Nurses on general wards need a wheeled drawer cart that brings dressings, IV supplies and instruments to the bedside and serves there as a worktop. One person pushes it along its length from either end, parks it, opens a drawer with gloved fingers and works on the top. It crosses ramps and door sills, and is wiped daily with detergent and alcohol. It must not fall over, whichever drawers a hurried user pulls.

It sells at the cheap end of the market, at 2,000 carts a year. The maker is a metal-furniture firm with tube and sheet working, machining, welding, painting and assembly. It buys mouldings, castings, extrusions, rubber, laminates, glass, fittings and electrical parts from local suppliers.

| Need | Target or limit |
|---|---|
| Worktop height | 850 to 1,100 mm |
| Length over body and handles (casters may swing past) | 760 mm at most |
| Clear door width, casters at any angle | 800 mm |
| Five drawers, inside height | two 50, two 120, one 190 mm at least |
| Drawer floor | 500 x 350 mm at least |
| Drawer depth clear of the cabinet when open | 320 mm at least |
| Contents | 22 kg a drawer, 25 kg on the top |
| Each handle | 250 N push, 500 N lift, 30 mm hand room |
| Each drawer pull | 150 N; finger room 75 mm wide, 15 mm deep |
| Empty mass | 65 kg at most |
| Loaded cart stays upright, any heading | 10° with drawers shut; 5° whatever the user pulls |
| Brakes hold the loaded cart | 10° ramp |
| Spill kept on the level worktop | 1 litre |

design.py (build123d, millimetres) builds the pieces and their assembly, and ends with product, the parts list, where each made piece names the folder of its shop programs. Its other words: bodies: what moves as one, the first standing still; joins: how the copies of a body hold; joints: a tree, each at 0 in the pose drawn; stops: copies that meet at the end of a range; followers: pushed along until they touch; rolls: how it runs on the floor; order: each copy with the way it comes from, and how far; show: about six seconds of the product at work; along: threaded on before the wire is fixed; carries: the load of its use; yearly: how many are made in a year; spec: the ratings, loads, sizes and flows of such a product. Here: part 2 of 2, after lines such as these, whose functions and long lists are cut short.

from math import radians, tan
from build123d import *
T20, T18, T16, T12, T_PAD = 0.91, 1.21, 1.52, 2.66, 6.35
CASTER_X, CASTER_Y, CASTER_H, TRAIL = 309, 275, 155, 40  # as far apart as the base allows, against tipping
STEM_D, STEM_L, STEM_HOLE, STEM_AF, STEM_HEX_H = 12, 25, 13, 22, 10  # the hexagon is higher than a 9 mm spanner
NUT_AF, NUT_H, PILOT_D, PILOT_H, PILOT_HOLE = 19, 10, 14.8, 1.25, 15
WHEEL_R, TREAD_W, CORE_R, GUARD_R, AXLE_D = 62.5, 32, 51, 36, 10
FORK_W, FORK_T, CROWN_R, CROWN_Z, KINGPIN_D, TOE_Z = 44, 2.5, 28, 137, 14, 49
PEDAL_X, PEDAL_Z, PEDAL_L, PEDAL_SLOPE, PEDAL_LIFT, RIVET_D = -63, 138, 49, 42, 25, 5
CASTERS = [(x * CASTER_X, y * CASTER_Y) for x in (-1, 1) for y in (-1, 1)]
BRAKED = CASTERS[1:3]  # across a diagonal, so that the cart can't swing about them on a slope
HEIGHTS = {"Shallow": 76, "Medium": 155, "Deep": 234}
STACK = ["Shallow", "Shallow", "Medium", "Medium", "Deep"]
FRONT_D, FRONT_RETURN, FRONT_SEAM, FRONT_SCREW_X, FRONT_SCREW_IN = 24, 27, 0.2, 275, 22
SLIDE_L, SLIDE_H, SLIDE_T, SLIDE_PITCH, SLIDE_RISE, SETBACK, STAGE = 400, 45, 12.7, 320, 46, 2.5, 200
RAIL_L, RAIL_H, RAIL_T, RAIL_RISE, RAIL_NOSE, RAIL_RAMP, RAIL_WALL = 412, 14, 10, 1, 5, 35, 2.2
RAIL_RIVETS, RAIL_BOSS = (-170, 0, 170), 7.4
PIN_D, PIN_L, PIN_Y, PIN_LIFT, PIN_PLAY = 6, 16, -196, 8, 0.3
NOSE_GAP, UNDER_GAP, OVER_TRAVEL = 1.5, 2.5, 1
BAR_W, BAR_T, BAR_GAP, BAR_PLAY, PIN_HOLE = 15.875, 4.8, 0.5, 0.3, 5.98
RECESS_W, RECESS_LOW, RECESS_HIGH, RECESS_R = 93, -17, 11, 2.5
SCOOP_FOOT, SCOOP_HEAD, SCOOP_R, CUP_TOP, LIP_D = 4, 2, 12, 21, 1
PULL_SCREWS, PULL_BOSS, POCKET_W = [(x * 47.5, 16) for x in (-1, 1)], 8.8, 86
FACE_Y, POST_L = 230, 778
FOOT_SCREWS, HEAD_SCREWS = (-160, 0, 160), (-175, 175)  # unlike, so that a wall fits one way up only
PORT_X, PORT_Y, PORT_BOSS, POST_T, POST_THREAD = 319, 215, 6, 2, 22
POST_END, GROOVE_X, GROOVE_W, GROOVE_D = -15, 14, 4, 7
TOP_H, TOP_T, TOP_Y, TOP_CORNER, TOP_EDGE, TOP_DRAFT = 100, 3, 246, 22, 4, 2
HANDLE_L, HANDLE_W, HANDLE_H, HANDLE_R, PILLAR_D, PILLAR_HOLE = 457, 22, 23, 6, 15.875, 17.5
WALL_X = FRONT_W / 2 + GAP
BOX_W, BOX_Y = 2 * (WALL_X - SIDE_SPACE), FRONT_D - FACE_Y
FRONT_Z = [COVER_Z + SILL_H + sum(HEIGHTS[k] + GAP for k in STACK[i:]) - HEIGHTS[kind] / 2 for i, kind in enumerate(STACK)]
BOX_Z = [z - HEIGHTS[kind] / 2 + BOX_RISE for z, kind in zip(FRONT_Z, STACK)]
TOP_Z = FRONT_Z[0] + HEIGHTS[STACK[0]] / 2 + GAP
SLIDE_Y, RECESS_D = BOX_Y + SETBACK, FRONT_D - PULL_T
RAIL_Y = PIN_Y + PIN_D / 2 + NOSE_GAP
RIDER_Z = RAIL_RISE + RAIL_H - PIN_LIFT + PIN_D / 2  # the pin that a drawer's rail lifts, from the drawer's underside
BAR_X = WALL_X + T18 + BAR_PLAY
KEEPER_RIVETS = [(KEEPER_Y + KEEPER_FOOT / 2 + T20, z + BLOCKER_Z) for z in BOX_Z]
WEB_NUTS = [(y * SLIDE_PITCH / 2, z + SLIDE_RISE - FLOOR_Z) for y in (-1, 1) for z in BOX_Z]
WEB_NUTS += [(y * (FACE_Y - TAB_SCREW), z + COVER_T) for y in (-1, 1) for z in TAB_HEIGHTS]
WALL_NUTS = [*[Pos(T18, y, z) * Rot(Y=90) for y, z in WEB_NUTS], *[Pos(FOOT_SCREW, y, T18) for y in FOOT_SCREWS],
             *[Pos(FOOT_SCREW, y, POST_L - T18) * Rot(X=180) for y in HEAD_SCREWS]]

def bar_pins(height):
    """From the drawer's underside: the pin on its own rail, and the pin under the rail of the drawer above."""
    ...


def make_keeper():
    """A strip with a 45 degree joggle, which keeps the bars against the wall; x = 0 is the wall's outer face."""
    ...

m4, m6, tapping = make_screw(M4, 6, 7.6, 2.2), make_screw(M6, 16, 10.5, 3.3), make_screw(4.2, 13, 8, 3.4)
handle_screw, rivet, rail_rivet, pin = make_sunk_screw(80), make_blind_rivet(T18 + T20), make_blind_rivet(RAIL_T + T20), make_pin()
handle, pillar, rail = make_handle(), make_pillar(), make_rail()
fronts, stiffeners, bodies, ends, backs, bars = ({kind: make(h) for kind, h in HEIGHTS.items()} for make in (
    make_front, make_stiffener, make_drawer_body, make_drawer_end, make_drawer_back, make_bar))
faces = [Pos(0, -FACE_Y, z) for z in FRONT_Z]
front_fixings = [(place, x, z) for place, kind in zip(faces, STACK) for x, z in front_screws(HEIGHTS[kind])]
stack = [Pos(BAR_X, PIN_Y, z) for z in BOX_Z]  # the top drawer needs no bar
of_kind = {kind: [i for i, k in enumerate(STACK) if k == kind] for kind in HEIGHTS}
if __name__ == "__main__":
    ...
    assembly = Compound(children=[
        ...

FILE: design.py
        *[place * Pos(x, FRONT_D + T20, z) * Rot(X=-90) * m4 for place, x, z in front_fixings],  # Front screw
        *[place * Pos(x, FRONT_D + T20, z) * Rot(X=-90) * tapping for place in faces for x, z in PULL_SCREWS],  # Pull screw

        *[Pos(BOX_W / 2, RAIL_Y, z + RAIL_RISE) * rail for z in BOX_Z],  # Interlock rail
        *[Pos(BOX_W / 2 + RAIL_T, y, z + RAIL_RISE + RAIL_H / 2) * Rot(Y=90) * rail_rivet for z in BOX_Z for y in RAIL_RIVETS],  # Rail rivet
        *[stack[i] * bars["Shallow"] for i in of_kind["Shallow"][1:]],  # Shallow bar
        *[stack[i] * bars["Medium"] for i in of_kind["Medium"]],  # Medium bar
        *[stack[i] * bars["Deep"] for i in of_kind["Deep"]],  # Deep bar
        *[place * Pos(BAR_T, 0, z) * Rot(Y=-90) * pin for place, kind in zip(stack[1:], STACK[1:]) for z in bar_pins(HEIGHTS[kind])],  # Bar pin
        Pos(X=WALL_X + T18) * make_keeper(),  # Bar keeper-1
        *[Pos(WALL_X, y, z) * Rot(Y=-90) * rivet for y, z in KEEPER_RIVETS],  # Keeper rivet
    ])


GREY, WHITE, GREEN, ZINC, STEEL = "#cfcfcf plastic", "#e8e9eb paint", "#b3dcbc paint", "zinc steel", "steel DC01"
SLIDE = "ball slide 45 x 400, three members, full extension, hold-in detent and release latch, 45 kg a pair"
CASTER_UNITS = {"Caster": "swivel caster 125 x 32, M12 x 25 stem, 100 kg",
                "Brake caster": "swivel caster 125 x 32 with total-lock brake, M12 x 25 stem, 100 kg"}
UP, DOWN, LEFT, RIGHT, FORE, AFT = [0, 0, 1], [0, 0, -1], [-1, 0, 0], [1, 0, 0], [0, -1, 0], [0, 1, 0]
OVER_POSTS, OUT_OF_FRONT = POST_L + 50, 450


def copies(piece, count, lot=1):
    """The names of the first, second or a later lot of so many copies."""
    return [f"{piece}-{count * (lot - 1) + n + 1}" for n in range(count)]


def put(names, way, travel):
    return {"put": names, "from": way, "travel": travel}


def made(name, material, finish):
    return {name: {"folder": name.lower().replace(" ", "_"), "material": material, "finish": finish}}


def unit(name, material, finish, grams, **more):
    return {"bought": name, "material": material, "finish": finish, "grams": grams, **more}


pieces = {
    **made("Chassis floor", STEEL, WHITE),
    **made("Chassis channel", "mild steel S235", WHITE),
    **made("Cross member", STEEL, WHITE),
    **made("Caster pad", "mild steel S235", WHITE),
    **made("Base cover", "ABS", GREY),
    **made("Inner wall", STEEL, WHITE),
    **made("Back panel", "aluminium 5052-H32", WHITE),
    **made("Sill", STEEL, WHITE),
    **made("Side panel", "aluminium 5052-H32", WHITE),
    **made("Post", "aluminium 6063-T6", "anodised aluminium"),
    **made("Bumper", "TPE", "#ababab plastic"),
    **made("Panel gasket", "rubber EPDM", "#ababab rubber"),
    **made("Deck", STEEL, WHITE),
    **made("Tray top", "ABS", GREY),
    **made("Handle", "aluminium 6063-T6", "#cfcfcf paint"),
    **made("Pillar", "aluminium 6061-T6", "anodised aluminium"),
    **made("Pull", "ABS", GREY),
    **made("Interlock rail", "PA6-GF30", GREY),
    **made("Bar keeper", STEEL, WHITE),
    **{f"{use} screw": {"bought": "ISO7380 M4x6", "finish": ZINC} for use in ("Foot", "Deck", "Panel", "Back foot", "Back head", "Slide", "Front")},
    **{f"{use} screw": {"bought": "TAPPING 4.2x13"} for use in ("Cover", "Top", "Pull")},
    "Post screw": {"bought": "ISO7380 M6x16", "finish": ZINC},
    "Handle screw": {"bought": "ISO10642 M6x80", "finish": ZINC},
    "Bar pin": {"bought": "ISO2338 6x16"},
    **{f"{use} rivet": unit("blind rivet ISO 15979 4 x 6", "steel", ZINC, 1, set=True) for use in ("Drawer", "Keeper")},
    "Rail rivet": unit("blind rivet ISO 15977 4 x 16", "aluminium", "bare aluminium", 1, set=True),
    **{f"{use} nut": {"bought": "CLINCH M4"} for use in ("Floor", "Wall", "Deck", "Front")},
    "Caster nut": unit("hexagon weld nut DIN 929 M12, unplated", "steel", WHITE, 14, threads=[
        {"male": False, "d": STEM_D, "pitch": 1.75, "from": [0, 0, NUT_H - PILOT_H], "to": [0, 0, -PILOT_H]}]),
    "Slide outer": unit(SLIDE, "steel", ZINC, 180),
    "Slide middle": unit(SLIDE, "steel", ZINC, 150),
    "Slide inner": unit(SLIDE, "steel", ZINC, 100),
    "Brake caster pedal": unit(CASTER_UNITS["Brake caster"], "steel", ZINC, 70),
}
for kind in HEIGHTS:
    pieces |= made(f"{kind} front", "aluminium 5052-H32", GREEN) | made(f"{kind} bar", "mild steel S235", ZINC)
    for part in ("body", "end", "back", "stiffener"):
        pieces |= made(f"{kind} {part}", STEEL, WHITE)
for kind, name in CASTER_UNITS.items():
    pieces |= {f"{kind} stem": unit(name, "steel", ZINC, 180, threads=[
                   {"male": True, "d": STEM_D, "pitch": 1.75, "from": [0, 0, CASTER_H], "to": [0, 0, CASTER_H + STEM_L]}]),
               f"{kind} fork": unit(name, "steel", ZINC, 290),
               f"{kind} wheel": unit(name, "PP", "#8b909b plastic", 170),
               f"{kind} tread": unit(name, "rubber", "#47494b rubber", 130)}

moving, joints, stops, followers, wheels, carries = {"frame": ["Chassis floor-1"]}, [], [], [], [], [{"on": ["Tray top-1"], "newtons": 250}]
joins = [[name, "Chassis floor-1", "weld"] for name in copies("Chassis channel", 2) + copies("Cross member", 2)]  # MIG, stitched
joins += [[cross, beam, "weld"] for cross in copies("Cross member", 2) for beam in copies("Chassis channel", 2)]  # MIG
joins += [[nut, sheet, "press"] for use, sheet in (("Floor", "Chassis floor-1"), ("Deck", "Deck-1")) for nut in copies(f"{use} nut", 3)]


def caster(n, x, y):
    """Lists a caster's bodies and joints, and gives its step of assembly."""
    kind, k = "Brake caster" if (x, y) in BRAKED else "Caster", 1 if x < 0 else 2
    parts = stem, fork, wheel, tread = [f"{kind} {part}-{k}" for part in ("stem", "fork", "wheel", "tread")]
    released = {"after": {f"brake {k}": PEDAL_LIFT}} if (x, y) in BRAKED else {}
    joins.append([f"Caster pad-{n}", f"Chassis channel-{(n + 1) // 2}", "weld"])  # MIG
    joins.append([f"Caster nut-{n}", f"Caster pad-{n}", "weld"])  # projection weld
    moving.update({f"fork {n}": [fork], f"wheel {n}": [wheel, tread]})
    joints.append({"name": f"swivel {n}", "type": "hinge", "on": "frame", "moves": f"fork {n}", "at": [x, y, CROWN_Z], "axis": UP, **released})
    joints.append({"name": f"wheel {n}", "type": "hinge", "on": f"fork {n}", "moves": f"wheel {n}", "at": [x - TRAIL, y, WHEEL_R], "axis": AFT, **released})
    wheels.append([f"wheel {n}", tread])
    if released:
        parts.append(pedal := f"{kind} pedal-{k}")
        moving[f"pedal {k}"] = [pedal]
        joints.append({"name": f"brake {k}", "type": "hinge", "on": f"fork {n}", "moves": f"pedal {k}", "at": [x + PEDAL_X, y, PEDAL_Z],
                       "axis": AFT, "range": [0, PEDAL_LIFT], "holds_by": [pedal, fork]})  # the caster's own catch past centre
    return put(parts, DOWN, 50)


BARS = {n: [f"{kind} bar-{STACK[1:n].count(kind)}", *copies("Bar pin", 2, n - 1)] for n, kind in enumerate(STACK[1:], 2)}


def interlock_bar(n):
    """Lists the body and joint of a drawer's bar, and gives its steps of assembly."""
    name, (bar, rider, blocker) = f"bar {n}", BARS[n]
    moving[name] = BARS[n]
    joins.extend([pin, bar, "press"] for pin in (rider, blocker))
    joints.append({"name": name, "type": "slide", "on": f"bar {n + 1}" if n + 1 in BARS else "frame", "moves": name,
                   "at": [BAR_X, PIN_Y, BOX_Z[n - 1] + RIDER_Z], "axis": UP, "range": [0, PIN_LIFT + OVER_TRAVEL]})
    stops.extend({"joint": name, "at": at, "between": [pin, "Inner wall-2"]} for at, pin in ((0, blocker), (PIN_LIFT + OVER_TRAVEL, rider)))
    followers.append({"joint": name, "between": [rider, f"Interlock rail-{n}"], "toward": -1})
    return [{"group": name, "steps": [{"put": [bar]}, put([rider, blocker], LEFT, 20)]}, put([f"@{name}"], RIGHT, 30)]

def drawer(n, kind):
    """Lists a drawer's bodies and joints, and gives its steps of assembly. Its stroke is two stages: the middle members', and its own in them."""
    k = STACK[:n].count(kind)
    front, body, end, back = (f"{kind} {part}-{k}" for part in ("front", "body", "end", "back"))
    pull, rail, stiffeners = f"Pull-{n}", f"Interlock rail-{n}", copies(f"{kind} stiffener", 2, k)
    nuts, screws, rivets = (copies(piece, 4, n) for piece in ("Front nut", "Front screw", "Drawer rivet"))
    pull_screws, rail_rivets = copies("Pull screw", 2, n), copies("Rail rivet", len(RAIL_RIVETS), n)
    outer, middle, inner = (copies(f"Slide {member}", 2, n) for member in ("outer", "middle", "inner"))
    joins.extend([[end, body, "weld"], [back, body, "weld"]] + [[angle, end, "weld"] for angle in stiffeners])  # spot welds
    joins.extend([nut, front, "press"] for nut in nuts)
    carries.append({"on": [body], "newtons": 220})
    moving.update({f"left runner {n}": middle[:1], f"right runner {n}": middle[1:],
                   f"drawer {n}": [body, front, end, back, pull, rail, *stiffeners, *nuts, *screws, *pull_screws, *rail_rivets, *rivets, *inner]})
    # The detent holds only a shut drawer; the outer stop of the last stage is the release latch, which also lets the drawer come out
    for name, on, x, pair, ends_at in ((f"left runner {n}", "frame", -WALL_X, [middle[0], outer[0]], (0, STAGE)),
                                       (f"drawer {n}", f"left runner {n}", 0, [inner[0], middle[0]], (0,)),
                                       (f"right runner {n}", "frame", WALL_X, [middle[1], outer[1]], (0, STAGE))):
        joints.append({"name": name, "type": "slide", "on": on, "moves": name, "at": [x, SLIDE_Y, BOX_Z[n - 1] + SLIDE_RISE],
                       "axis": FORE, "range": [0, STAGE], "holds_by": pair})
        stops.extend({"joint": name, "at": at, "between": pair} for at in ends_at)
    joints[-1]["after"] = {f"drawer {n}": STAGE}  # both runners are drawn along by the drawer
    pressed = [{"put": pair, "path": [[0, -5, 0], [x, 0, 0], [0, 30, 0]]} for pair, x in ((nuts[:2], 30), (nuts[2:], -30))]
    lifted = {name: [0, 0, PIN_LIFT] for above in range(2, n + 1) for name in BARS[above]}  # by the rail's tail
    return [{"group": f"front {n}", "steps": [{"put": [front]}, *pressed]},
            {"group": f"end {n}", "steps": [{"put": [end]}, put(stiffeners, FORE, 30)]},
            {"group": f"box {n}", "steps": [{"put": [body]}, put([f"@end {n}"], FORE, 30), put([back], AFT, 30),
                                            put([f"@front {n}"], FORE, 30), put(screws, AFT, 15), put([pull], FORE, 30), put(pull_screws, AFT, 20),
                                            put(inner[:1], LEFT, 20), put(rivets[:2], RIGHT, 15),
                                            put(inner[1:], RIGHT, 20), put(rivets[2:], LEFT, 15),
                                            put([rail], RIGHT, 20), put(rail_rivets, RIGHT, 20)]},
            put([f"@box {n}"], FORE, OUT_OF_FRONT) | ({"aside": lifted} if lifted else {})]


def wall_steps(n, inward, outward, *more):
    """Nuts and slides go on the wall on the bench; then it is lowered behind the lips of its posts."""
    wall, nuts, own = f"Inner wall-{n}", copies("Wall nut", len(WALL_NUTS), n), range(n, 2 * len(STACK) + 1, 2)
    web, head = len(WEB_NUTS), -len(HEAD_SCREWS)
    joins.extend([nut, wall, "press"] for nut in nuts)
    return [{"group": f"wall {n}", "steps": [{"put": [wall]}, put(nuts[:web], outward, 30), put(nuts[web:head], UP, 10), put(nuts[head:], DOWN, 10),
                                             *[put([f"Slide outer-{i}", f"Slide middle-{i}"], inward, 30) for i in own],
                                             put([name for i in own for name in copies("Slide screw", 2, i)], inward, 30), *more]},
            put([f"@wall {n}"], UP, OVER_POSTS)]


caster_steps = [caster(n, x, y) for n, (x, y) in enumerate(CASTERS, 1)]
interlock = [step for n in reversed(BARS) for step in interlock_bar(n)] + [put(["Bar keeper-1"], RIGHT, 20), put(copies("Keeper rivet", len(STACK)), LEFT, 15)]
walls = wall_steps(1, RIGHT, LEFT) + wall_steps(2, LEFT, RIGHT, *interlock)
gaskets = [{"put": [name], "path": [[0, y * 2 * GROOVE_D, 0], [x * 30, 0, 0]]}
           for name, (x, y) in zip(copies("Panel gasket", 4), ((-1, 1), (-1, -1), (1, -1), (1, 1)))]
joins += [[gasket, post, "snap"] for gasket, post in zip(copies("Panel gasket", 4), copies("Post", 4))]
drawer_steps = [drawer(n, kind) for n, kind in enumerate(STACK, 1)]

product = {
    "name": "Five-drawer medical procedure cart",
    "yearly": 2000,
    "pieces": pieces,
    "bodies": moving,
    "joins": joins,
    "joints": joints,
    "stops": stops,
    "followers": followers,
    "rolls": {"along": RIGHT, "wheels": wheels},
    "order": [
        {"put": copies("Chassis channel", 2)}, put(copies("Caster pad", 4), UP, 40), put(copies("Caster nut", 4), UP, 40),
        put(copies("Cross member", 2), UP, 40), put(["Chassis floor-1"], UP, 60), put(copies("Floor nut", 3), DOWN, 40),
        put(copies("Post", 4), UP, 30), put(copies("Post screw", 4), DOWN, 60), *caster_steps,
        put(["Base cover-1"], UP, OVER_POSTS), put(copies("Cover screw", 4), UP, 20),
        *walls, {"put": ["Back panel-1"], "path": [[0, 40, 120]]}, put(["Sill-1"], FORE, 60),  # the walls' round corners lead the back in
        *[{"put": copies("Panel screw", 4, lot), "path": [[x, 0, 0], [0, 0, OVER_POSTS]]} for lot, x in ((1, 40), (2, -40))],
        put(copies("Foot screw", 6), DOWN, 40),  # back and sill have set the walls apart
        put(copies("Back foot screw", 3), UP, OVER_POSTS),
        put(copies("Bumper", 4), UP, OVER_POSTS), put(copies("Side panel", 2), UP, OVER_POSTS), *gaskets,
        {"group": "deck", "steps": [{"put": ["Deck-1"]}, put(copies("Deck nut", 3), FORE, 10)]},
        put(["@deck"], UP, 40), put(copies("Deck screw", 4), UP, 20), put(copies("Back head screw", 3), AFT, 20),
        put(["Tray top-1"], UP, 80), put(copies("Pillar", 4), UP, 70), put(copies("Handle", 2), UP, 30), put(copies("Handle screw", 4), UP, 90),
        {"put": copies("Top screw", 4), "path": [[0, 0, -120], [0, -OUT_OF_FRONT, 0]]},
        *[step for steps in reversed(drawer_steps) for step in steps]],
    "show": [
        {"move": {"brake 1": PEDAL_LIFT, "brake 2": PEDAL_LIFT}, "seconds": 0.4},
        {"move": {"roll": 300}, "seconds": 1.4},
        {"move": {"brake 1": 0, "brake 2": 0}, "seconds": 0.4},
        *[{"move": {f"{part} {n}": at for part in ("left runner", "right runner", "drawer")}, "seconds": 1} for n in (1, 4) for at in (STAGE, 0)]],
    "carries": carries,
    "spec": {"size": [None, 606, 1022],
             "loads": [{"on": "Pull-1", "newtons": 150, "way": FORE, "at": [0, LIP_D - FACE_Y, FRONT_Z[0] + (RECESS_HIGH + CUP_TOP) / 2]},
                       {"on": "Handle-1", "newtons": 250, "way": RIGHT, "at": [-PORT_X - HANDLE_W / 2, 0, TOP_Z + TOP_H - HANDLE_H / 2]},
                       {"on": "Handle-2", "newtons": 500, "way": UP, "at": [PORT_X, 0, TOP_Z + TOP_H - HANDLE_H]}]},
}
